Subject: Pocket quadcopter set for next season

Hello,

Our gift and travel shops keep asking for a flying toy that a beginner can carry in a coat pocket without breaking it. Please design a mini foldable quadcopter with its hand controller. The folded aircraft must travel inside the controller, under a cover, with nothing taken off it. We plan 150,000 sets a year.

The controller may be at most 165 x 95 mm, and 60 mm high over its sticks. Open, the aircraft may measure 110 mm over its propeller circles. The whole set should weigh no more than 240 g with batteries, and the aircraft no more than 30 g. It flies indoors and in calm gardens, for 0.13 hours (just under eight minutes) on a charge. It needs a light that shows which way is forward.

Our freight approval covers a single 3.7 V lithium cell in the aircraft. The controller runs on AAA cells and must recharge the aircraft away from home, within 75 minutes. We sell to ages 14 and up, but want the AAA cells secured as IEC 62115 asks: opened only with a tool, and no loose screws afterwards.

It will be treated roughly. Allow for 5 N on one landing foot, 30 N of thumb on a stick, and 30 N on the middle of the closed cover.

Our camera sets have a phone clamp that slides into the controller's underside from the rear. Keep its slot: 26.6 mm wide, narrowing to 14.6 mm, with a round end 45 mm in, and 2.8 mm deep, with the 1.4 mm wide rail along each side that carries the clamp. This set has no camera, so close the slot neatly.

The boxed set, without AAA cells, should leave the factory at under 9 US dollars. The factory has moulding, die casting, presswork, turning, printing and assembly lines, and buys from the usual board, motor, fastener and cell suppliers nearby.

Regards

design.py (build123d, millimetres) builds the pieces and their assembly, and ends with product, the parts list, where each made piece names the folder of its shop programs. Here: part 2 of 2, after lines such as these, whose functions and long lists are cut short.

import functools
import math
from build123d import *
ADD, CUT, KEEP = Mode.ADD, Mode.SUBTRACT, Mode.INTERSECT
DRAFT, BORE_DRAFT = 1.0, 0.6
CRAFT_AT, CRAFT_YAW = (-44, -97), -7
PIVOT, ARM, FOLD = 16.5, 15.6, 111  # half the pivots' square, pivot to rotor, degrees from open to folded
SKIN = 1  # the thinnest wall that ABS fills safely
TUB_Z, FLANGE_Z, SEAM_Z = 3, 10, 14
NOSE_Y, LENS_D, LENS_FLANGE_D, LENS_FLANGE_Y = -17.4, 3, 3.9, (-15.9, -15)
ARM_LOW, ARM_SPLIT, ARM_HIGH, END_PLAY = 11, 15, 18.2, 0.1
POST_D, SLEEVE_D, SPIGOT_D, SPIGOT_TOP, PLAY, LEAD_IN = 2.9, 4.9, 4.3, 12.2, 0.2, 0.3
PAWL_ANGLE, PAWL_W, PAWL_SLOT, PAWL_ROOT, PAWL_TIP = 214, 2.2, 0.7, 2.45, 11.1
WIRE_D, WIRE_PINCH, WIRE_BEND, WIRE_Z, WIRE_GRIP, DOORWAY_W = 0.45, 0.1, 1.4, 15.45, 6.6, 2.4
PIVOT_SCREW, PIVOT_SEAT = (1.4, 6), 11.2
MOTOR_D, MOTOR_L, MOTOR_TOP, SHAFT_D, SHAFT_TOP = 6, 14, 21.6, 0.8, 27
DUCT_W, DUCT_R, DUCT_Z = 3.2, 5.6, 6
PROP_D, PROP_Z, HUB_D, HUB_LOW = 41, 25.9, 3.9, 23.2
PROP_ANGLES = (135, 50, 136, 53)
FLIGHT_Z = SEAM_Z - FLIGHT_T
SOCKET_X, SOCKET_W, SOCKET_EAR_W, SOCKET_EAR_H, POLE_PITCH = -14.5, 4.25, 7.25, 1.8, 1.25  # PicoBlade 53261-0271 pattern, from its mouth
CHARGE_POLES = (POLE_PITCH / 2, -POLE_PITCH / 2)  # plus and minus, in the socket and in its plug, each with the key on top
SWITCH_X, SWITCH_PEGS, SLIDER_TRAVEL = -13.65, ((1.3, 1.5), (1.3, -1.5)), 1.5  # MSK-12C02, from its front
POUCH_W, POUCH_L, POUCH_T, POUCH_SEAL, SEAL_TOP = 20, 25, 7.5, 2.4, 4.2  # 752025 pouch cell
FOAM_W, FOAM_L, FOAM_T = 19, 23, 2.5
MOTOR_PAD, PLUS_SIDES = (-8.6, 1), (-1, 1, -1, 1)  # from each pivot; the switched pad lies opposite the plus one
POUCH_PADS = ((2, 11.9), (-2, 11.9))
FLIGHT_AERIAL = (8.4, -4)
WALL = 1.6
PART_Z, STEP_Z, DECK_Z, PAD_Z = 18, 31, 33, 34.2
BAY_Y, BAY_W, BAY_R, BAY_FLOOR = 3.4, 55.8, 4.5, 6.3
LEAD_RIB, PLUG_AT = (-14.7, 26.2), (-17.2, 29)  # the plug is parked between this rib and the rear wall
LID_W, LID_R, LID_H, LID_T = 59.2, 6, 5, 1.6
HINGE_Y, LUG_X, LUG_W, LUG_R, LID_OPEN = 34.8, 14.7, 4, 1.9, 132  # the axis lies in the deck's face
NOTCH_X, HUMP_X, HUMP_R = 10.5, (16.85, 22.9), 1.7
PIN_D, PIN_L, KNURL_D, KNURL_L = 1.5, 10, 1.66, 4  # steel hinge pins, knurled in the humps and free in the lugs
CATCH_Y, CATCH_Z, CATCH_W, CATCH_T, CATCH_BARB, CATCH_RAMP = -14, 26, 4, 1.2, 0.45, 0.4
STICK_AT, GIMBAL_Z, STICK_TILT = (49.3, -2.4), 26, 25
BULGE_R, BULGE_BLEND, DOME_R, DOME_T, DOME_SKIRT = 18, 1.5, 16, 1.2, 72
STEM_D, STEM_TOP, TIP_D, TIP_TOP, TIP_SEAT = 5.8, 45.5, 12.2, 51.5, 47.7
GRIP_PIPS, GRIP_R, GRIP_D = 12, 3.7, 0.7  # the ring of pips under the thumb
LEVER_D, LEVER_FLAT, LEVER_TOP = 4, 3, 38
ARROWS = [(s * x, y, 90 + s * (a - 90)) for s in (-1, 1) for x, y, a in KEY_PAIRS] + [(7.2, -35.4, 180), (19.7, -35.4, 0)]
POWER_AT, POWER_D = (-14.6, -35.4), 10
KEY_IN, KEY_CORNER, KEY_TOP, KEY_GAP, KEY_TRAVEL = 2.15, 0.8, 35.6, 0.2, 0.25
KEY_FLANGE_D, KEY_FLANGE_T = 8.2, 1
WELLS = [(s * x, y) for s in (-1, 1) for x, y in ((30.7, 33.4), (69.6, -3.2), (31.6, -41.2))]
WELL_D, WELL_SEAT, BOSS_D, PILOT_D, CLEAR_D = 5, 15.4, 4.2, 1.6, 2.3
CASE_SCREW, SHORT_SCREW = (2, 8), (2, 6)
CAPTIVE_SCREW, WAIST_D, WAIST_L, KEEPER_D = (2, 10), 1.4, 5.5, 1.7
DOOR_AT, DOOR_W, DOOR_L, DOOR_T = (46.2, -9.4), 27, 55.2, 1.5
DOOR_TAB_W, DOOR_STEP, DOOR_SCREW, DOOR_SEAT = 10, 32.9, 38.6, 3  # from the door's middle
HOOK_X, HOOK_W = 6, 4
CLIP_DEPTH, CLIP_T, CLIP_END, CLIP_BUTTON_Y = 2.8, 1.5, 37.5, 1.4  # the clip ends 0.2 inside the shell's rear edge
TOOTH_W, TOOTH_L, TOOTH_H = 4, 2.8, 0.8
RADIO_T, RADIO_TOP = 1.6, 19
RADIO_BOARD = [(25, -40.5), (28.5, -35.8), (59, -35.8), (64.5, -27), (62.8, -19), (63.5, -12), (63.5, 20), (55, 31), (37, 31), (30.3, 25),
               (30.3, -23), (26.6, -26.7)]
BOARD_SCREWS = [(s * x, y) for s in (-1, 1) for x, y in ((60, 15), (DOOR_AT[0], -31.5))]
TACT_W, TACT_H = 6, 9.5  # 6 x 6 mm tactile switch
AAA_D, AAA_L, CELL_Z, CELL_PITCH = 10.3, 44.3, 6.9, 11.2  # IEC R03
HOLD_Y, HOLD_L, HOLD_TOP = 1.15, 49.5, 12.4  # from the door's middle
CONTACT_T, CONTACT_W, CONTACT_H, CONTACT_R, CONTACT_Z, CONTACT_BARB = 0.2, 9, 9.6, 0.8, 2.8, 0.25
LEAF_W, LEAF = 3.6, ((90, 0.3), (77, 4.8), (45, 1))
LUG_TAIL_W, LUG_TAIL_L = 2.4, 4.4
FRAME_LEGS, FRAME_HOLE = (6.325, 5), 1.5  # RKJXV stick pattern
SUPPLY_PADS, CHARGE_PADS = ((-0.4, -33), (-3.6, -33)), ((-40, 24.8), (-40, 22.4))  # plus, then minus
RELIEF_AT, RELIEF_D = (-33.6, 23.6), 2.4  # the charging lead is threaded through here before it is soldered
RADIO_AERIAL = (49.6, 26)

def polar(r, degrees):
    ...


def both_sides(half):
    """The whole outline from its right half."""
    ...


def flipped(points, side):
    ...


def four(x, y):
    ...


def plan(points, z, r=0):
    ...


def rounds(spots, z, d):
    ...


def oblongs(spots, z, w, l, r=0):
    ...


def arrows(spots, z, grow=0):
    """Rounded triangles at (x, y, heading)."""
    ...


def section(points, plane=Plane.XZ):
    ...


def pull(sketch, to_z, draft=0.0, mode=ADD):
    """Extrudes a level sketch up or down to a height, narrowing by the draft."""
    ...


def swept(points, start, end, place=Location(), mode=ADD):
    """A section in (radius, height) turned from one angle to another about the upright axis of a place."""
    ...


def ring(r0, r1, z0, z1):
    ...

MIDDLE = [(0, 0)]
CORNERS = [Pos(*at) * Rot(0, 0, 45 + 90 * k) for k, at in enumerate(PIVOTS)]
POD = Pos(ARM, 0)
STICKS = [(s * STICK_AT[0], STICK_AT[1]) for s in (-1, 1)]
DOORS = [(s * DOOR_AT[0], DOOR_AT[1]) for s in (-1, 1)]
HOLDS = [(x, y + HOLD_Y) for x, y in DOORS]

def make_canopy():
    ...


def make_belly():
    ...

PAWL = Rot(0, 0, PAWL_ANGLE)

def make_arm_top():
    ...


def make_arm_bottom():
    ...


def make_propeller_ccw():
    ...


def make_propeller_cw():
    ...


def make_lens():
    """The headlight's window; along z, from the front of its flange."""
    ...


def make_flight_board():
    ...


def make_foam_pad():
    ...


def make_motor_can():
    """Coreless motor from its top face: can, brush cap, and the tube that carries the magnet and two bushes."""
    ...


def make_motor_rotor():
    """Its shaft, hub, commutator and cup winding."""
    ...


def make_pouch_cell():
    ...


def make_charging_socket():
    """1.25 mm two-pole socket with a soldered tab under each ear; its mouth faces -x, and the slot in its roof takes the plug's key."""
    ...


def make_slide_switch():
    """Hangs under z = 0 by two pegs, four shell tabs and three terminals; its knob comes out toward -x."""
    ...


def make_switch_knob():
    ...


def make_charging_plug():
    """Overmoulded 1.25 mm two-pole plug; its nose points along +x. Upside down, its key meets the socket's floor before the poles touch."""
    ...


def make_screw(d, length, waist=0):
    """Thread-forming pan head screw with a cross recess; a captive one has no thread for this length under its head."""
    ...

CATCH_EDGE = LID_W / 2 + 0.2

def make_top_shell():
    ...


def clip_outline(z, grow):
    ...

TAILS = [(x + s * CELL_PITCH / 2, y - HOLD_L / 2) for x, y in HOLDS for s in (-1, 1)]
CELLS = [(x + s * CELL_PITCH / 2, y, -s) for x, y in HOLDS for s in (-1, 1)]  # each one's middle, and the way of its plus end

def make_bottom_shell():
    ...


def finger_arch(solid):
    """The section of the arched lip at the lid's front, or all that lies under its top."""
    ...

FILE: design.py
def make_lid():
    """About the middle of its rim."""
    hinge = HINGE_Y - BAY_Y
    with BuildPart() as lid:
        pull(oblongs(MIDDLE, 0, LID_W, LID_W, LID_R), LID_H, DRAFT)
        fillet(lid.faces().sort_by(Axis.Z)[-1].edges(), 1.6)
        with BuildPart(mode=CUT) as room:
            pull(oblongs(MIDDLE, 0, LID_W - 2 * LID_T, LID_W - 2 * LID_T, LID_R - LID_T), LID_H - LID_T, DRAFT)
            fillet(room.faces().sort_by(Axis.Z)[-1].edges(), 0.5)
        extrude(finger_arch(False), 2.4)
        for side in (-1, 1):
            # hinge lugs, each with a closed eye
            with BuildSketch(Plane.YZ.offset(side * LUG_X)):
                with Locations((hinge, 0)):
                    Circle(LUG_R)
                x, z = polar(LUG_R, 62)
                Polygon((LID_W / 2 - 0.6, 0), (hinge, 0), (hinge + x, z), (LID_W / 2 - 0.6, 3.2), align=None)
                with Locations((hinge, 0)):
                    Circle((PIN_D + PLAY) / 2, mode=CUT)
            extrude(amount=LUG_W / 2, both=True)
            # catches that click under the deck, and let go at about 9 N on the lip
            x, z = LID_W / 2, CATCH_Z - DECK_Z
            hook = [(x - CATCH_T - 0.15, 0), (x - CATCH_T - 0.05, z - 1.7), (x, z - 1.7), (CATCH_EDGE + CATCH_BARB - 0.05, z - CATCH_RAMP), (x + 0.08, z), (x, 0)]
            extrude(section(flipped(hook, side), Plane.XZ.offset(BAY_Y - CATCH_Y)), CATCH_W / 2, both=True)
    return lid.part


def make_door():
    """About the middle of its outer face."""
    front, top = -DOOR_L / 2, DOOR_SEAT + DOOR_T
    with BuildPart() as door:
        pull(oblongs(MIDDLE, 0, DOOR_W, DOOR_L, 1.5), DOOR_T)
        crank = [(-front - 1, 0), (DOOR_STEP, 0), (DOOR_STEP + 0.1, DOOR_SEAT), (DOOR_SCREW - 0.5, DOOR_SEAT), (DOOR_SCREW - 0.5, top), (DOOR_STEP - DOOR_T + 0.1, top),
                 (DOOR_STEP - DOOR_T, DOOR_T), (-front - 1, DOOR_T)]
        extrude(section(crank, Plane.YZ), DOOR_TAB_W / 2 - 0.2, both=True)
        swept(ring(0, DOOR_TAB_W / 2 - 0.2, DOOR_SEAT, top), 0, 180, Pos(0, DOOR_SCREW - 0.5))
        pull(rounds([(0, DOOR_SCREW)], DOOR_SEAT, KEEPER_D), top, 0, CUT)
        # two hooks at the front, and two ribs that keep the cells in
        hook = [(front + 1.2, DOOR_T), (front + 1.2, WALL + 1.3), (front - 1.1, WALL + 1.3), (front - 1.1, WALL + 0.3), (front, WALL + 0.05), (front, DOOR_T)]
        for side in (-1, 1):
            extrude(section(hook, Plane.YZ.offset(side * HOOK_X)), HOOK_W / 2, both=True)
        pull(oblongs([(0, y) for y in (-14, 14)], DOOR_T, 2 * CELL_PITCH - 4, 1), CELL_Z - AAA_D / 2)
    return door.part


def make_clip():
    """Closes the slot that takes a phone clamp on other versions. It slides out once a fingernail lifts its tongue."""
    low, top = CLIP_DEPTH - CLIP_T - 0.1, CLIP_DEPTH - 0.1
    with BuildPart() as clip:
        pull(clip_outline(low, -0.15), top)
        pull(plan([(-15, -10), (15, -10), (15, CLIP_END - 0.8), (0, CLIP_END), (-15, CLIP_END - 0.8)], low), top, 0, KEEP)
        with BuildSketch(Plane.XY.offset(low)):
            with Locations((0, 12)):
                SlotOverall(30, 9, rotation=90)
                SlotOverall(28, 7, rotation=90, mode=CUT)
            with Locations((0, 20.7)):
                Rectangle(12, 10, align=(Align.CENTER, Align.MIN), mode=CUT)
        extrude(amount=CLIP_T, mode=CUT)
        pull(rounds([(0, CLIP_BUTTON_Y)], low, 6.4), 0.3, 10)
        pull(rounds([(0, CLIP_BUTTON_Y)], 0.3, 5), 0.9, 45, CUT)
        pull(oblongs([(0, 8.7)], low, 7, 1), low - 0.4)
        pull(rounds([(0, CLIP_END - 2.8)], low, 1.5), top, 0, CUT)
        front, back = CLIP_BUTTON_Y - TOOTH_L / 2, CLIP_BUTTON_Y + TOOTH_L / 2
        extrude(section([(front, top), (back, top), (back, CLIP_DEPTH + TOOTH_H), (back - 0.7, CLIP_DEPTH + TOOTH_H)], Plane.YZ), TOOTH_W / 2, both=True)
    return clip.part


def lever_section(z, grow=0):
    with BuildSketch(Plane.XY.offset(z)) as sketch:
        Circle(LEVER_D / 2 + grow)
        Rectangle(LEVER_FLAT + 2 * grow, LEVER_D + 1, mode=KEEP)
    return sketch.sketch


def make_stick_dome():
    """About the gimbal's pivot."""
    top, inner, hub = STEM_TOP - GIMBAL_Z, DOME_R - DOME_T, 3.1
    rim = DOME_R * math.cos(math.radians(DOME_SKIRT))
    on = lambda r, x: (x, math.sqrt(r * r - x * x))
    with BuildPart() as dome:
        with BuildSketch(Plane.XZ):
            with BuildLine():
                stem = Polyline(on(inner, hub + 0.1), (hub, 7), (0, 7), (0, top + 1), (2.05, top + 1), (2.1, top), (STEM_D / 2, top), (STEM_D / 2 + 0.1, top - 2))
                neck = RadiusArc(stem @ 1, on(DOME_R, 4.8), -2.6)
                outer = RadiusArc(neck @ 1, on(DOME_R, rim)[::-1], DOME_R)
                edge = Line(outer @ 1, on(inner, rim)[::-1])
                RadiusArc(edge @ 1, stem @ 0, -inner)
            make_face()
        revolve()
        pull(lever_section(7, -0.03), LEVER_TOP - GIMBAL_Z, 0, CUT)  # takes the stick module's 4 x 3 mm lever; the shell keeps the dome from coming off
        pull(rounds(MIDDLE, top + 1, PILOT_D), LEVER_TOP - GIMBAL_Z + 1.4, 0, CUT)
    return dome.part


def make_stick_tip():
    """From the shoulder of the dome's stem."""
    top, seat, r = TIP_TOP - STEM_TOP, TIP_SEAT - STEM_TOP, TIP_D / 2
    with BuildPart() as tip:
        revolve(section([(2.15, 0.05), (3.1, 0.05), (3.4, top - 3), (r - 0.3, top - 1.6), (r, top - 1.2), (r - 0.1, top - 0.3), (r - 0.5, top), (r - 1.1, top),
                         (2.3, top - 0.4), (2.2, seat), (CLEAR_D / 2, seat), (CLEAR_D / 2, 1), (2.12, 1)]))
        pull(rounds([polar(GRIP_R, 360 * k / GRIP_PIPS) for k in range(GRIP_PIPS)], top - 0.3, GRIP_D), top, 20)
    return tip.part


KEY_LOW = RADIO_TOP + TACT_H
KEY_FLANGE_Z = DECK_Z - WALL - 0.4  # clear of the shell, so that no key is held pressed


def make_arrow_key():
    with BuildPart() as key:
        pull(arrows([(0, 0, 0)], KEY_FLANGE_Z), KEY_TOP, BORE_DRAFT)
        chamfer(key.faces().sort_by(Axis.Z)[-1].edges(), 0.3)
        pull(rounds(MIDDLE, KEY_FLANGE_Z, KEY_FLANGE_D), KEY_FLANGE_Z - KEY_FLANGE_T)
        pull(rounds(MIDDLE, KEY_FLANGE_Z - KEY_FLANGE_T, 4.4), KEY_LOW, DRAFT)
        pull(rounds(MIDDLE, KEY_LOW, 2.3), KEY_TOP - 1.3, BORE_DRAFT, CUT)
    return key.part


def make_power_key():
    """Hollow, so that the two lamps under it glow through its thin top."""
    top = KEY_TOP - 0.8
    with BuildPart() as key:
        pull(rounds(MIDDLE, KEY_FLANGE_Z, POWER_D), top, BORE_DRAFT)
        fillet(key.faces().sort_by(Axis.Z)[-1].edges(), 0.5)
        pull(rounds(MIDDLE, KEY_FLANGE_Z, POWER_D + 1.6), KEY_FLANGE_Z - KEY_FLANGE_T)
        pull(rounds(MIDDLE, KEY_FLANGE_Z - KEY_FLANGE_T, POWER_D - 2.2), top - 1.2, DRAFT, CUT)
        pull(rounds(MIDDLE, top - 1.2, 2.2), KEY_LOW, DRAFT)
    return key.part


def make_radio_board():
    with BuildPart() as board:
        with BuildSketch() as outline:
            Polygon(*both_sides(RADIO_BOARD), align=None)
            fillet(outline.vertices(), 1)
            with Locations(*BOARD_SCREWS):
                Circle(1.1, mode=CUT)
            with Locations(RELIEF_AT):
                Circle(RELIEF_D / 2, mode=CUT)
            with Locations(*STICKS), Locations(*four(*FRAME_LEGS)):
                Circle(FRAME_HOLE / 2, mode=CUT)
        extrude(amount=RADIO_T)
    return board.part


def make_tact_switch():
    with BuildPart() as switch:
        pull(oblongs(MIDDLE, 0, TACT_W, TACT_W, 0.3), 3.5)
        pull(oblongs(four(3.7, 2.25), 0, 1.6, 0.7), 0.3)
        pull(rounds(MIDDLE, 3.5, 3.56), 1.5 - KEY_TRAVEL, 0, CUT)
    return switch.part


def make_tact_plunger():
    with BuildPart() as plunger:
        pull(rounds(MIDDLE, 1.5, 3.5), 3.5)
        pull(rounds(MIDDLE, 3.5, 3.5), TACT_H, 2)
    return plunger.part


def make_stick_frame():
    """Stick module of the RKJXV pattern, about its pivot: frame, two potentiometers and the push switch."""
    low = RADIO_TOP - GIMBAL_Z
    with BuildPart() as frame:
        pull(oblongs(MIDDLE, low, 13, 13, 0.8), 4.2)
        pull(oblongs(MIDDLE, low + 1.5, 11.4, 11.4), 4.2, 0, CUT)
        pull(oblongs([Pos(8, 0), Rot(0, 0, 90) * Pos(8, 0)], low, 3, 9.5), 3.8)
        pull(oblongs([(0, -8.6)], low, 6.4, 4.4), low + 4)
        Cylinder(1.53, 14, rotation=(0, 90, 0), mode=CUT)
    return frame.part


def make_stick_cradle():
    with BuildPart() as cradle:
        Box(11.3, 7, 3.6)
        Cylinder(1.5, 13.9, rotation=(0, 90, 0))
        Box(8.4, 4.1, 4, mode=CUT)
        Cylinder(0.83, 7, rotation=(90, 0, 0), mode=CUT)
    return cradle.part


def make_stick_lever():
    with BuildPart() as lever:
        pull(lever_section(-2), LEVER_TOP - GIMBAL_Z)
        chamfer(lever.faces().sort_by(Axis.Z)[-1].edges(), 0.3)
        Cylinder(0.8, 6.9, rotation=(90, 0, 0))
    return lever.part


def make_hinge_pin():
    with BuildPart() as pin:
        Cylinder(PIN_D / 2, PIN_L, align=(Align.CENTER, Align.CENTER, Align.MIN))
        chamfer(pin.edges().filter_by(GeomType.CIRCLE), 0.15)
        with BuildSketch(Plane.XY.offset(0.3)):
            with PolarLocations(KNURL_D / 2 - 0.12, 10):
                RegularPolygon(0.12, 3)
        extrude(amount=KNURL_L)
    return pin.part


def make_aaa_cell():
    r = AAA_D / 2
    with BuildPart() as cell:
        revolve(section([(0, 0), (r - 0.4, 0), (r, 0.5), (r, AAA_L - 1.7), (r - 0.4, AAA_L - 1.2), (1.85, AAA_L - 1.2), (1.85, AAA_L), (0, AAA_L)]))
    return cell.part


def contact_edge(width):
    """The right edge of a contact's plate, with the barb that bites into its rib."""
    return [(width / 2, 0), (width / 2, 3), (width / 2 + CONTACT_BARB, 3), (width / 2, 4.5), (width / 2, CONTACT_H - 0.6), (width / 2 - 0.3, CONTACT_H)]


def leaves(places):
    """Folds a leaf back from the plate's lower edge at each x."""
    with BuildSketch(Plane.YZ) as side:
        with BuildLine():
            run = Line((1, CONTACT_T / 2), (0, CONTACT_T / 2))
            for angle, flat in LEAF:
                bend = JernArc(run @ 1, run % 1, CONTACT_R + CONTACT_T / 2, -angle)
                run = Line(bend @ 1, bend @ 1 + bend % 1 * flat)
        trace(line_width=CONTACT_T)
    for x in places:
        extrude(Pos(x, 0) * side.sketch, LEAF_W / 2, dir=(1, 0, 0), both=True)


def make_cell_contact():
    with BuildPart() as contact:
        pull(plan(both_sides(contact_edge(CONTACT_W)), 0), CONTACT_T)
        pull(oblongs([(0, CONTACT_H + LUG_TAIL_L / 2 - 0.5)], 0, LUG_TAIL_W, LUG_TAIL_L + 1, 0.5), CONTACT_T)
        pull(rounds([(0, CONTACT_H + LUG_TAIL_L - 1.2)], 0, 1), CONTACT_T, 0, CUT)
        leaves([0])
    return contact.part


def make_link_contact():
    with BuildPart() as contact:
        pull(plan(both_sides(contact_edge(CONTACT_W + CELL_PITCH)), 0), CONTACT_T)
        leaves([-CELL_PITCH / 2, CELL_PITCH / 2])
    return contact.part


# ---- Places ----
CRAFT = Pos(*CRAFT_AT) * Rot(0, 0, CRAFT_YAW)
ARMS = [CRAFT * corner for corner in CORNERS]
ROTORS = [arm * POD for arm in ARMS]
PROPS = [rotor * Pos(0, 0, PROP_Z) * Rot(0, 0, angle - 45 - 90 * k) for k, (rotor, angle) in enumerate(zip(ROTORS, PROP_ANGLES))]
GIMBALS = [Pos(x, y, GIMBAL_Z) for x, y in STICKS]
BUTTONS = [(x, y) for x, y, _ in ARROWS] + [POWER_AT]
POUCH = Pos(0, -POUCH_SEAL / 2, TUB_Z + SKIN)
SWITCH = Pos(SWITCH_X, 0, FLIGHT_Z)
UPWARD = Rot(180, 0, 0)

if __name__ == "__main__":
    arm_top, arm_bottom, can, rotor = make_arm_top(), make_arm_bottom(), make_motor_can(), make_motor_rotor()
    ccw, cw, pivot_screw = make_propeller_ccw(), make_propeller_cw(), make_screw(*PIVOT_SCREW)
    case_screw, short_screw, door, arrow_key = make_screw(*CASE_SCREW), make_screw(*SHORT_SCREW), make_door(), make_arrow_key()
    dome, tip, frame, cradle, lever = make_stick_dome(), make_stick_tip(), make_stick_frame(), make_stick_cradle(), make_stick_lever()
    hinge_pin, door_screw = make_hinge_pin(), make_screw(*CAPTIVE_SCREW, WAIST_L)
    tact, plunger, aaa, contact, link = make_tact_switch(), make_tact_plunger(), make_aaa_cell(), make_cell_contact(), make_link_contact()
    assembly = Compound(children=[
        CRAFT * make_canopy(),  # Canopy-1
        CRAFT * make_belly(),  # Belly-1
        CRAFT * Pos(0, LENS_FLANGE_Y[0], SEAM_Z) * Rot(90, 0, 0) * make_lens(),  # Lens-1
        CRAFT * Pos(0, 0, FLIGHT_Z) * make_flight_board(),  # Flight board-1
        CRAFT * Pos(SOCKET_X, 0, SEAM_Z) * make_charging_socket(),  # Charging socket-1
        CRAFT * SWITCH * make_slide_switch(),  # Slide switch-1
        CRAFT * SWITCH * Pos(0, -SLIDER_TRAVEL / 2) * make_switch_knob(),  # Switch knob-1
        CRAFT * POUCH * make_pouch_cell(),  # Flight cell-1
        CRAFT * Pos(0, POUCH.position.Y, FLIGHT_Z - FOAM_T) * make_foam_pad(),  # Foam pad-1
        *[place * arm_top for place in ARMS],  # Arm top
        *[place * arm_bottom for place in ARMS],  # Arm bottom
        *[place * Pos(0, 0, PIVOT_SEAT) * UPWARD * pivot_screw for place in ARMS],  # Pivot screw
        *[place * Pos(0, 0, MOTOR_TOP) * can for place in ROTORS[0::2]],  # Motor
        *[place * Pos(0, 0, MOTOR_TOP) * rotor for place in ROTORS[0::2]],  # Motor rotor
        *[place * Pos(0, 0, MOTOR_TOP) * can for place in ROTORS[1::2]],  # Motor CW
        *[place * Pos(0, 0, MOTOR_TOP) * rotor for place in ROTORS[1::2]],  # Motor rotor CW
        *[place * ccw for place in PROPS[0::2]],  # Propeller CCW
        *[place * cw for place in PROPS[1::2]],  # Propeller CW
        Pos() * make_top_shell(),  # Top shell-1
        Pos() * make_bottom_shell(),  # Bottom shell-1
        Pos(0, BAY_Y, DECK_Z) * make_lid(),  # Lid-1
        *[Pos(s * HUMP_X[1], HINGE_Y, DECK_Z) * Rot(0, -90 * s, 0) * hinge_pin for s in (-1, 1)],  # Hinge pin
        Pos() * make_clip(),  # Rear clip-1
        Pos(0, 0, RADIO_TOP - RADIO_T) * make_radio_board(),  # Controller board-1
        Pos(*PLUG_AT, BAY_FLOOR) * make_charging_plug(),  # Charging plug-1
        Pos(*POWER_AT) * make_power_key(),  # Power key-1
        *[Pos(x, y) * Rot(0, 0, a) * arrow_key for x, y, a in ARROWS],  # Arrow key
        *[Pos(x, y, RADIO_TOP) * tact for x, y in BUTTONS],  # Key switch
        *[Pos(x, y, RADIO_TOP) * plunger for x, y in BUTTONS],  # Key plunger
        GIMBALS[0] * frame,  # Throttle module-1
        GIMBALS[0] * cradle,  # Throttle cradle-1
        GIMBALS[0] * lever,  # Throttle lever-1
        GIMBALS[1] * frame,  # Stick module-1
        GIMBALS[1] * cradle,  # Stick cradle-1
        GIMBALS[1] * lever,  # Stick lever-1
        *[place * dome for place in GIMBALS],  # Stick dome
        *[Pos(x, y, STEM_TOP) * tip for x, y in STICKS],  # Stick tip
        *[Pos(x, y, TIP_SEAT) * short_screw for x, y in STICKS],  # Tip screw
        *[Pos(x, y, RADIO_TOP - RADIO_T) * UPWARD * short_screw for x, y in BOARD_SCREWS],  # Board screw
        *[Pos(x, y, WELL_SEAT) * UPWARD * case_screw for x, y in WELLS],  # Case screw
        *[Pos(x, y) * door for x, y in DOORS],  # Battery door
        *[Pos(x, y + DOOR_SCREW, DOOR_SEAT) * UPWARD * door_screw for x, y in DOORS],  # Door screw
        *[Pos(x, y, CONTACT_Z) * Rot(0, 0, 180) * Rot(90, 0, 0) * contact for x, y in TAILS],  # Cell contact
        *[Pos(x, y + HOLD_L / 2, CONTACT_Z) * Rot(90, 0, 0) * link for x, y in HOLDS],  # Link contact
        *[Pos(x, y - plus * AAA_L / 2, CELL_Z) * Rot(-90 * plus, 0, 0) * aaa for x, y, plus in CELLS],  # AAA cell
    ])

    # ---- The product ----
    X, Y, UP, DOWN = [1, 0, 0], [0, 1, 0], [0, 0, 1], [0, 0, -1]
    FOUR, TWO, KEYS = (1, 2, 3, 4), (1, 2), range(1, len(BUTTONS) + 1)
    PROP_COPIES = ["Propeller CCW-1", "Propeller CW-1", "Propeller CCW-2", "Propeller CW-2"]
    CANS, CORES = ([f"{name}{hand}-{n}" for n in TWO for hand in ("", " CW")] for name in ("Motor", "Motor rotor"))
    MODULES, CRADLES, LEVERS = ([f"Throttle {part}-1", f"Stick {part}-1"] for part in ("module", "cradle", "lever"))
    KEY_COPIES = [f"Arrow key-{k}" for k in KEYS[:-1]] + ["Power key-1"]
    HANDS = {1: "left", 2: "right"}

    def at(place, x=0, y=0, z=0):
        return [round(v, 3) for v in (place * Pos(x, y, z)).position]

    def way(place, x=0, y=0, z=0):
        return [round(b - a, 3) for a, b in zip(at(place), at(place, x, y, z))]

    def route(body, place, *points):
        return [[body, at(place, *p[:3]), way(place, *p[3:])] for p in points]

    def made(folder, material, finish, **more):
        return {"folder": folder, "material": material, "finish": finish, **more}

    def bought(name, finish, grams, **more):
        return {"bought": name, "finish": finish, "grams": grams, **more}

    def tapping(size):
        return {"bought": "TAPPING {}x{}".format(*size)}

    def put(names, side=UP, travel=30):
        return {"put": [names] if isinstance(names, str) else list(names), "from": side, "travel": travel}

    def each(name, numbers):
        return [f"{name}-{k}" for k in numbers]

    def motor_lead(k, lead):
        """From the brush cap up the duct, under the arm's rib, round the sleeve, up in the rolling loop and back, and over the belly's tongue to the board."""
        side = PLUS_SIDES[k - 1] * (1 - 2 * lead)
        y, r, rise = side * WIRE_D / 2, SLEEVE_D / 2 + WIRE_D - side * WIRE_D / 2, ARM - DUCT_R + SKIN + 0.5
        low, floor = MOTOR_TOP - MOTOR_L - 0.3, ARM_LOW + SKIN + WIRE_D / 2

        def lap(angle, z, sense):
            return *polar(r, angle), z, *polar(1, angle + 90 * sense), 0

        return (route(f"arm {k}", ARMS[k - 1], (ARM - 1, -y, low, -1, 0, 0), (rise + WIRE_BEND, -y, low, -1, 0, 0), (rise, -y, low + WIRE_BEND, 0, 0, 1),
                      (rise, -y, 11.6, 0, 0, 1), (rise - WIRE_BEND, -y, 11.6 + WIRE_BEND, -1, 0, 0), (WIRE_GRIP + 0.5, -y, floor, -1, 0, 0), (4.1, -y, floor, -1, 0, 0),
                      *[lap(angle, floor, 1) for angle in (22, 85, 145)])
                + route("aircraft", ARMS[k - 1], lap(202, floor, 1), (*polar(r, 235), (floor + WIRE_Z) / 2, 0, 0, 1), lap(202, WIRE_Z, -1), (-4.1, y, WIRE_Z, -1, 0, 0),
                        (-6, y, WIRE_Z, -1, 0, 0), (MOTOR_PAD[0] - 0.6, side * MOTOR_PAD[1], SEAM_Z + WIRE_D / 2, -1, 0.2 * side, -0.2)))

    def cell_lead(lead):
        """From the far end of the protection strip up through the board, where it is soldered from above, away from the pouch."""
        (x, y), z = POUCH_PADS[lead], TUB_Z + SKIN + SEAL_TOP + 0.55
        return route("aircraft", CRAFT, (-4 * x, y + 1.3 * lead, z, x, 0, 0), (-0.7 * x, y + 1.3 * lead, z, x, 0, 0), (x, y, FLIGHT_Z - 0.8, 0, 0, 1), (x, y, SEAM_Z + 0.3, 0, 0, 1))

    def supply_lead(side):
        """From a contact to the board, in a loop of 110 mm or more under the front strip, so that the shells lie side by side while it is soldered."""
        y, z = -33 + 0.7 * side, 6 + 1.5 * side
        return route("controller", Pos(), (*tail(4 if side > 0 else 1), -side, -0.5, 0), (43 * side, -35.2, 14.8, -side, 0, 0), (33 * side, -34.8, 14.4, -side, 0, -0.2),
                     (14 * side, y, z, -side, 0, 0), (-22 * side, y, z, -side, 0, 0), (-26 * side, y + 1, z + 3, 0, 0.3, 1), (-21 * side, y + 2, 12 + 0.6 * side, side, 0, 0),
                     (-8 * side, y + 2, 12 + 0.6 * side, side, 0, 0), (*SUPPLY_PADS[side < 0], UNDER_BOARD, 0, 0, 1))

    def charging_lead(core):
        """From its pad over the board and down the relief hole, in a loop under the bay that lets 80 mm be drawn out, and up through the opening."""
        (x, y), side, low = CHARGE_PADS[core], math.copysign(0.55, CHARGE_POLES[core]), WALL + 1.5
        return route("controller", Pos(), (x, y, RADIO_TOP, 0, 0, 1), ((x + RELIEF_AT[0]) / 2, RELIEF_AT[1] + 1.5 * side, RADIO_TOP + 3.2, 1, 0, 0),
                     (RELIEF_AT[0], RELIEF_AT[1] + side, RADIO_TOP, 0, 0, -1), (RELIEF_AT[0], RELIEF_AT[1] + side, 9, 0, 0, -1), (-30 + side, 17, low, 0.3, -1, 0),
                     (-29 + side, -8, low, 0, -1, 0), (-24, -13 + side, low, 1, 0, 0), (-19 - side, -8, low, 0, 1, 0), (-19 - side, 10, low, 0, 1, 0),
                     (-25 - side, 22, low, -0.2, 1, 0), (-24 - side, 27.4 + side, BAY_FLOOR - 0.6, 0.6, 0.5, 0.6), (PLUG_AT[0], PLUG_AT[1] + side, BAY_FLOOR + 1.5, 1, 0, 0))

    def tail(k):
        return TAILS[k - 1][0], TAILS[k - 1][1] + CONTACT_T / 2, CONTACT_Z + CONTACT_H + LUG_TAIL_L - 1.2

    MOTOR = "coreless DC motor 6 x 14 mm, 3.7 V 1 A, 14000 rpm/V, 0.8 mm shaft, "
    MOTOR_CCW, MOTOR_CW = MOTOR + "anticlockwise (white and black leads)", MOTOR + "clockwise (red and blue leads)"
    SLIDER, TACT = "SMD slide switch MSK-12C02, 12 V 0.1 A", "tactile switch 6 x 6 x 9.5 mm SMD, 1.6 N, 12 V 50 mA"
    MODULE = "thumb stick module, RKJXV pattern, 2 x 10 k potentiometers, with push switch, "
    GIMBAL, THROTTLE = MODULE + "sprung to centre", MODULE + "throttle type: one axis stays set by a friction spring"
    LEAD_COLOURS = (("white", "black"), ("red", "blue"))  # anticlockwise and clockwise motors
    UNDER_BOARD = RADIO_TOP - RADIO_T

    product = {
        "name": "Folding pocket quadcopter with stowage controller",
        "yearly": 150000,
        "pieces": {
            "Canopy": made("canopy", "ABS", "black plastic"),
            "Belly": made("belly", "ABS", "white plastic"),
            "Lens": made("lens", "acrylic", "clear"),
            "Arm top": made("arm_top", "ABS", "black plastic"),
            "Arm bottom": made("arm_bottom", "ABS", "white plastic"),
            "Propeller CCW": made("propeller_ccw", "PP", "white plastic"),
            "Propeller CW": made("propeller_cw", "PP", "white plastic"),
            "Flight board": made("flight_board", "FR4", "red"),
            "Foam pad": made("foam_pad", "foam", "black"),
            "Motor": bought(MOTOR_CCW, "nickel steel", 1.25),
            "Motor rotor": bought(MOTOR_CCW, "steel", 0.35),
            "Motor CW": bought(MOTOR_CW, "nickel steel", 1.25),
            "Motor rotor CW": bought(MOTOR_CW, "steel", 0.35),
            "Flight cell": bought("lithium polymer pouch cell 752025, 3.7 V 220 mAh, 20C steady and 40C in bursts, with protection board and thermistor", "silver", 6.2),
            "Charging socket": bought("keyed charging socket, PicoBlade 53261-0271 pattern, 2 poles at 1.25 mm, 1 A, with hold-down tabs", "white plastic", 0.07),
            "Slide switch": bought(SLIDER, "nickel steel", 0.07),
            "Switch knob": bought(SLIDER, "black plastic", 0.01),
            "Pivot screw": tapping(PIVOT_SCREW),
            "Top shell": made("top_shell", "ABS", "white plastic"),
            "Bottom shell": made("bottom_shell", "ABS", "white plastic"),
            "Lid": made("lid", "PC", "clear"),
            "Hinge pin": bought("hinge pin 1.5 x 10 with a straight knurl at one end", "nickel steel", 0.14, material="steel"),
            "Battery door": made("battery_door", "ABS", "white plastic"),
            "Rear clip": made("rear_clip", "ABS", "white plastic"),
            "Stick dome": made("stick_dome", "ABS", "white plastic"),
            "Stick tip": made("stick_tip", "ABS", "white plastic"),
            "Arrow key": made("arrow_key", "ABS", "black plastic"),
            "Power key": made("power_key", "ABS", "#e8232a plastic"),
            "Controller board": made("controller_board", "FR4", "green"),
            "Cell contact": made("cell_contact", "stainless spring steel 301", "nickel", flexible=True),
            "Link contact": made("link_contact", "stainless spring steel 301", "nickel", flexible=True),
            "Key switch": bought(TACT, "black plastic", 0.25),
            "Key plunger": bought(TACT, "black plastic", 0.1),
            "Throttle module": bought(THROTTLE, "zinc steel", 3.5),
            "Throttle cradle": bought(THROTTLE, "white plastic", 0.3),
            "Throttle lever": bought(THROTTLE, "grey plastic", 0.3),
            "Stick module": bought(GIMBAL, "zinc steel", 3.5),
            "Stick cradle": bought(GIMBAL, "white plastic", 0.3),
            "Stick lever": bought(GIMBAL, "grey plastic", 0.3),
            "Charging plug": bought("charging lead's keyed plug, PicoBlade pattern, 2 poles at 1.25 mm, 1 A", "yellow plastic", 0.2),
            "AAA cell": {"bought": "CELL AAA", "grams": 11.5},
            "Case screw": tapping(CASE_SCREW),
            "Board screw": tapping(SHORT_SCREW),
            "Door screw": bought("captive thread-forming pan head screw 2 x 10, waisted", "zinc steel", 0.2, material="steel",
                                 threads=[{"male": True, "d": CAPTIVE_SCREW[0], "pitch": -0.6, "from": [0, 0, -WAIST_L], "to": [0, 0, -CAPTIVE_SCREW[1]]}]),
            "Tip screw": tapping(SHORT_SCREW),
        },
        "bodies": {
            "controller": [],
            "aircraft": ["Canopy-1", "Belly-1", "Lens-1", "Flight board-1", "Charging socket-1", "Slide switch-1", "Flight cell-1", "Foam pad-1", *each("Pivot screw", FOUR)],
            **{f"arm {k}": [f"Arm top-{k}", f"Arm bottom-{k}", CANS[k - 1]] for k in FOUR},
            **{f"rotor {k}": [CORES[k - 1], PROP_COPIES[k - 1]] for k in FOUR},
            "switch knob": ["Switch knob-1"],
            "lid": ["Lid-1"],
            **{f"{HANDS[k]} cradle": [CRADLES[k - 1]] for k in TWO},
            **{f"{HANDS[k]} stick": [LEVERS[k - 1], f"Stick dome-{k}", f"Stick tip-{k}", f"Tip screw-{k}"] for k in TWO},
            **{f"key {k}": [f"Key plunger-{k}", KEY_COPIES[k - 1]] for k in KEYS},
        },
        "joins": [
            *[[CANS[k - 1], f"Arm top-{k}", "press"] for k in FOUR],
            *[[f"Arm bottom-{k}", f"Arm top-{k}", "snap"] for k in FOUR],
            *[[PROP_COPIES[k - 1], CORES[k - 1], "press"] for k in FOUR],
            ["Charging socket-1", "Flight board-1", "solder"], ["Slide switch-1", "Flight board-1", "solder"], ["Foam pad-1", "Flight board-1", "glue"],
            *[[copy, "Controller board-1", "solder"] for copy in each("Key switch", KEYS) + MODULES],
            *[[f"Stick dome-{k}", LEVERS[k - 1], "press"] for k in TWO],
            *[[copy, "Top shell-1", "press"] for copy in each("Hinge pin", TWO)],
            *[[KEY_COPIES[k - 1], f"Key plunger-{k}", "rests"] for k in KEYS],
            ["Rear clip-1", "Bottom shell-1", "snap"], ["Charging plug-1", "Top shell-1", "rests"],
            *[[copy, "Bottom shell-1", "press"] for copy in each("Cell contact", FOUR) + each("Link contact", TWO)],
        ],
        "joints": [
            {"name": "climb", "type": "slide", "on": "controller", "moves": "aircraft", "at": at(CRAFT), "axis": UP, "range": [0, 60], "loose": True},
            *[{"name": f"fold {k}", "type": "hinge", "on": "aircraft", "moves": f"arm {k}", "at": at(ARMS[k - 1], z=ARM_SPLIT), "axis": UP, "range": [0, FOLD],
               "holds_by": [f"Arm top-{k}", "Belly-1"]} for k in FOUR],
            *[{"name": f"rotor {k}", "type": "hinge", "on": f"arm {k}", "moves": f"rotor {k}", "at": at(ROTORS[k - 1], z=MOTOR_TOP), "axis": UP} for k in FOUR],
            {"name": "power", "type": "slide", "on": "aircraft", "moves": "switch knob", "at": at(CRAFT * SWITCH, z=-0.75), "axis": way(CRAFT, y=1), "range": [0, SLIDER_TRAVEL]},
            {"name": "lid", "type": "hinge", "on": "controller", "moves": "lid", "at": [0, HINGE_Y, DECK_Z], "axis": [-1, 0, 0], "range": [0, LID_OPEN],
             "holds_by": ["Lid-1", "Top shell-1"]},
            *[{"name": name, "type": "hinge", "on": "controller", "moves": f"{HANDS[k]} cradle", "at": at(GIMBALS[k - 1]), "axis": [-1, 0, 0],
               "range": [-STICK_TILT, STICK_TILT], **holds} for k, name, holds in zip(TWO, ("throttle", "pitch"), ({"holds_by": [CRADLES[0], MODULES[0]]}, {}))],
            *[{"name": name, "type": "hinge", "on": f"{HANDS[k]} cradle", "moves": f"{HANDS[k]} stick", "at": at(GIMBALS[k - 1]), "axis": Y,
               "range": [-STICK_TILT, STICK_TILT]} for k, name in zip(TWO, ("yaw", "roll"))],
            *[{"name": f"key {k}", "type": "slide", "on": "controller", "moves": f"key {k}", "at": [*BUTTONS[k - 1], RADIO_TOP + 2.5], "axis": DOWN,
               "range": [0, KEY_TRAVEL]} for k in KEYS],
        ],
        "stops": [
            *[{"joint": f"fold {k}", "at": angle, "between": [f"Arm bottom-{k}", "Canopy-1"]} for k in FOUR for angle in (0, FOLD)],
            *[{"joint": "lid", "at": angle, "between": ["Lid-1", "Top shell-1"]} for angle in (0, LID_OPEN)],
        ],

        "limbs": [
            # A pawl and its tongue bend along their length, by 3.5 N/mm and about 1 % of strain: 0.7 N press the arm on its stop, and it lets go at about 15 mN m.
            *[{"name": f"pawl {k}", "of": f"Arm top-{k}", "box": [[-5.8, -3.55, PAWL_TIP - 0.1], [-2.25, -1, ARM_HIGH + 0.1]],
               "at": at(ARMS[k - 1] * PAWL, PAWL_ROOT + 0.6, 0, ARM_HIGH - SKIN / 2), "axis": way(ARMS[k - 1] * PAWL, y=1), "range": [0, 6.3]} for k in FOUR],
            *[{"name": f"{HANDS[k]} catch", "of": "Lid-1", "box": [[s * LID_W / 2 - 1.5, CATCH_Y - BAY_Y - 2.5, -10], [s * LID_W / 2 + 1.5, CATCH_Y - BAY_Y + 2.5, -0.1]],
               "at": [s * (LID_W - CATCH_T) / 2, CATCH_Y, DECK_Z - 0.1], "axis": [0, s, 0], "range": [0, 4]} for k, s in zip(TWO, (-1, 1))],
        ],
        "followers": [
            *[{"joint": f"pawl {k}", "between": [f"pawl {k}", "Belly-1"], "toward": -1} for k in FOUR],
            *[{"joint": f"{HANDS[k]} catch", "between": [f"{HANDS[k]} catch", "Top shell-1"], "toward": -1} for k in TWO],
        ],
        "drives": [{"joint": f"rotor {k}", "by": [CANS[k - 1], CORES[k - 1]], "rated": 0.0006, "peak": 0.0012, "speed": 156000} for k in FOUR],
        "balances": True,
        # Aircraft rails: VBAT 3.7 V from the pouch cell's protection board by its two leads, 3.8 A at full throttle and 7.4 A for the instant of a start
        #   or a stall (the cell bears 4.4 A steadily and 8.8 A in bursts); +3V0 30 mA from VBAT through the regulator.
        #   Motors 1 to 4: VBAT and low-side transistors Q1 to Q4, each by its pair of leads through the arm. Gyro, radio and five lamps are on the board.
        #   By a 5 milliohm shunt in the cell's minus lead the processor holds the mean to 4.4 A. A blocked rotor shows there as 0.9 A too much at full throttle,
        #   and all four are stopped within 0.3 s, in which the motor warms by 3 K.
        #   The slide switch carries only the regulator and the lamps (60 mA); with it off, resistors hold the transistors off.
        #   There is no stop button: the throttle stick at zero, a lost signal or the slide switch stops the motors.
        # Controller rails: 6 V, 0.35 A from four AAA cells by the red and black wires, a transistor against reversed cells and a 0.5 A resettable fuse;
        #   +3V3 40 mA for sticks, keys, radio, buzzer and power lamp; 4.2 V 0.25 A from the charger, down to 1.1 V a cell, on the yellow lead,
        #   which is one two-core cable drawn as its cores
        "cables": [
            *[{"d": WIRE_D, "finish": f"{LEAD_COLOURS[1 - k % 2][lead]} plastic", "through": motor_lead(k, lead)} for k in FOUR for lead in (0, 1)],
            *[{"d": 1.1, "finish": f"{colour} rubber", "through": cell_lead(lead)} for lead, colour in enumerate(("red", "black"))],
            {"d": 1, "finish": "yellow plastic", "through": route("controller", Pos(), (*tail(2), 0, 1, 0), (-35, -27.6, 15.2, 1, 0, 0), (35, -27.6, 15.2, 1, 0, 0), (*tail(3), 0, -1, 0))},
            *[{"d": 1, "finish": f"{colour} plastic", "through": supply_lead(side)} for side, colour in ((-1, "black"), (1, "red"))],
            # Quarter-wave aerials
            {"d": 0.6, "finish": "white plastic", "through": route("aircraft", CRAFT, (*FLIGHT_AERIAL, SEAM_Z, 0, 0, 1), (7, -1.2, 16.8, -0.3, 1, 0), (0, 6, 17, -1, 0, 0),
                                                                   (-6.5, -1, 17, 0, -1, 0), (-6, -5, 17, 0.2, -1, 0))},
            {"d": 0.8, "finish": "white plastic", "through": route("controller", Pos(), (*RADIO_AERIAL, RADIO_TOP, 0, 0, 1), (47, 29.5, 23, -1, 0.4, 0), (36, 29.5, 23, -1, -0.3, 0),
                                                                   (32.5, 20, 23, 0, -1, 0))},
            *[{"d": 1, "finish": "yellow plastic", "through": charging_lead(core)} for core in (0, 1)],
        ],
        "order": [
            *[{"group": f"arm {k}", "steps": [{"put": [f"Arm top-{k}"]}, put([CANS[k - 1], CORES[k - 1]], DOWN), put(f"Arm bottom-{k}", DOWN)]} for k in FOUR],
            {"group": "flight board", "steps": [{"put": ["Flight board-1"]}, put("Charging socket-1"), put(["Slide switch-1", "Switch knob-1"], DOWN), put("Foam pad-1", DOWN)]},
            # All leads are soldered to the board's open top and laid over their tongues, in sight, before the canopy goes on
            {"group": "aircraft", "steps": [
                {"put": ["Belly-1"]}, put("Flight cell-1"), put("@flight board"), put("Lens-1"), *[put(f"@arm {k}") for k in FOUR],
                put("Canopy-1"), put(each("Pivot screw", FOUR), DOWN), put(PROP_COPIES)]},
            {"group": "controller board", "steps": [
                {"put": ["Controller board-1"]}, *[put([f"Key switch-{k}", f"Key plunger-{k}"]) for k in KEYS],
                *[put(unit) for unit in zip(MODULES, CRADLES, LEVERS)], put(each("Stick dome", TWO))]},
            {"group": "top", "steps": [{"put": ["Top shell-1"]}, put(KEY_COPIES, DOWN), put("@controller board", DOWN, 50), put(each("Board screw", FOUR), DOWN)]},
            {"put": ["Bottom shell-1"]},
            put(each("Cell contact", FOUR) + each("Link contact", TWO), DOWN),
            put("@top", UP, 40),
            put("Charging plug-1", UP, 40),  # it is fed through the bay's opening as the shells close
            put(each("Case screw", range(1, 7)), DOWN),
            put("Rear clip-1", Y, 50),
            put("Lid-1"),
            *[put(f"Hinge pin-{k}", [s, 0, 0], 12) for k, s in zip(TWO, (-1, 1))],
            put(each("Stick tip", TWO)),
            put(each("Tip screw", TWO)),
            put(each("AAA cell", FOUR), DOWN),
            *[{"put": [f"Battery door-{k}"], "turn": {"at": [x, y - DOOR_L / 2, 0], "axis": X, "angle": -32}, "from": DOWN, "travel": 20} for k, (x, y) in zip(TWO, DOORS)],
            put(each("Door screw", TWO), DOWN),
            put("@aircraft", UP, 40),
        ],
        "show": [
            {"move": {"power": SLIDER_TRAVEL, "key 11": KEY_TRAVEL}, "light": True, "seconds": 0.3},
            {"move": {"key 11": 0, "throttle": STICK_TILT, "climb": 50, **{f"rotor {k}": 1440 * (-1) ** (k + 1) for k in FOUR}}, "seconds": 1.6, "steady": True},
            {"move": {"throttle": 0, "yaw": -20, "pitch": 20, "roll": 15, **{f"rotor {k}": 2160 * (-1) ** (k + 1) for k in FOUR}}, "seconds": 0.8, "steady": True},
            {"move": {"throttle": -STICK_TILT, "yaw": 0, "pitch": 0, "roll": 0, "climb": 0, **{f"rotor {k}": 3240 * (-1) ** (k + 1) for k in FOUR}}, "seconds": 1.3},
            {"move": {"throttle": 0, "lid": LID_OPEN, **{f"fold {k}": FOLD for k in FOUR},
                      **{f"rotor {k}": 3240 * (-1) ** (k + 1) + (90 * (k - 1) - PROP_ANGLES[k - 1] - FOLD + 90) % 180 - 90 for k in FOUR}}, "seconds": 1.6},
            {"seconds": 0.4, "move": {"power": 0}},
        ],
        "spec": {"grams": 209, "volts": 3.7, "run_hours": 0.13, "loads": [
            {"on": "Arm bottom-1", "newtons": 5, "way": UP, "at": at(ROTORS[0])},  # a hard landing on one foot, at twenty times the weight
            {"on": "Stick tip-1", "newtons": 30, "way": DOWN, "at": [*STICKS[0], TIP_TOP]},
            {"on": "Lid-1", "newtons": 30, "way": DOWN, "at": [0, BAY_Y, DECK_Z + LID_H]}]},
    }
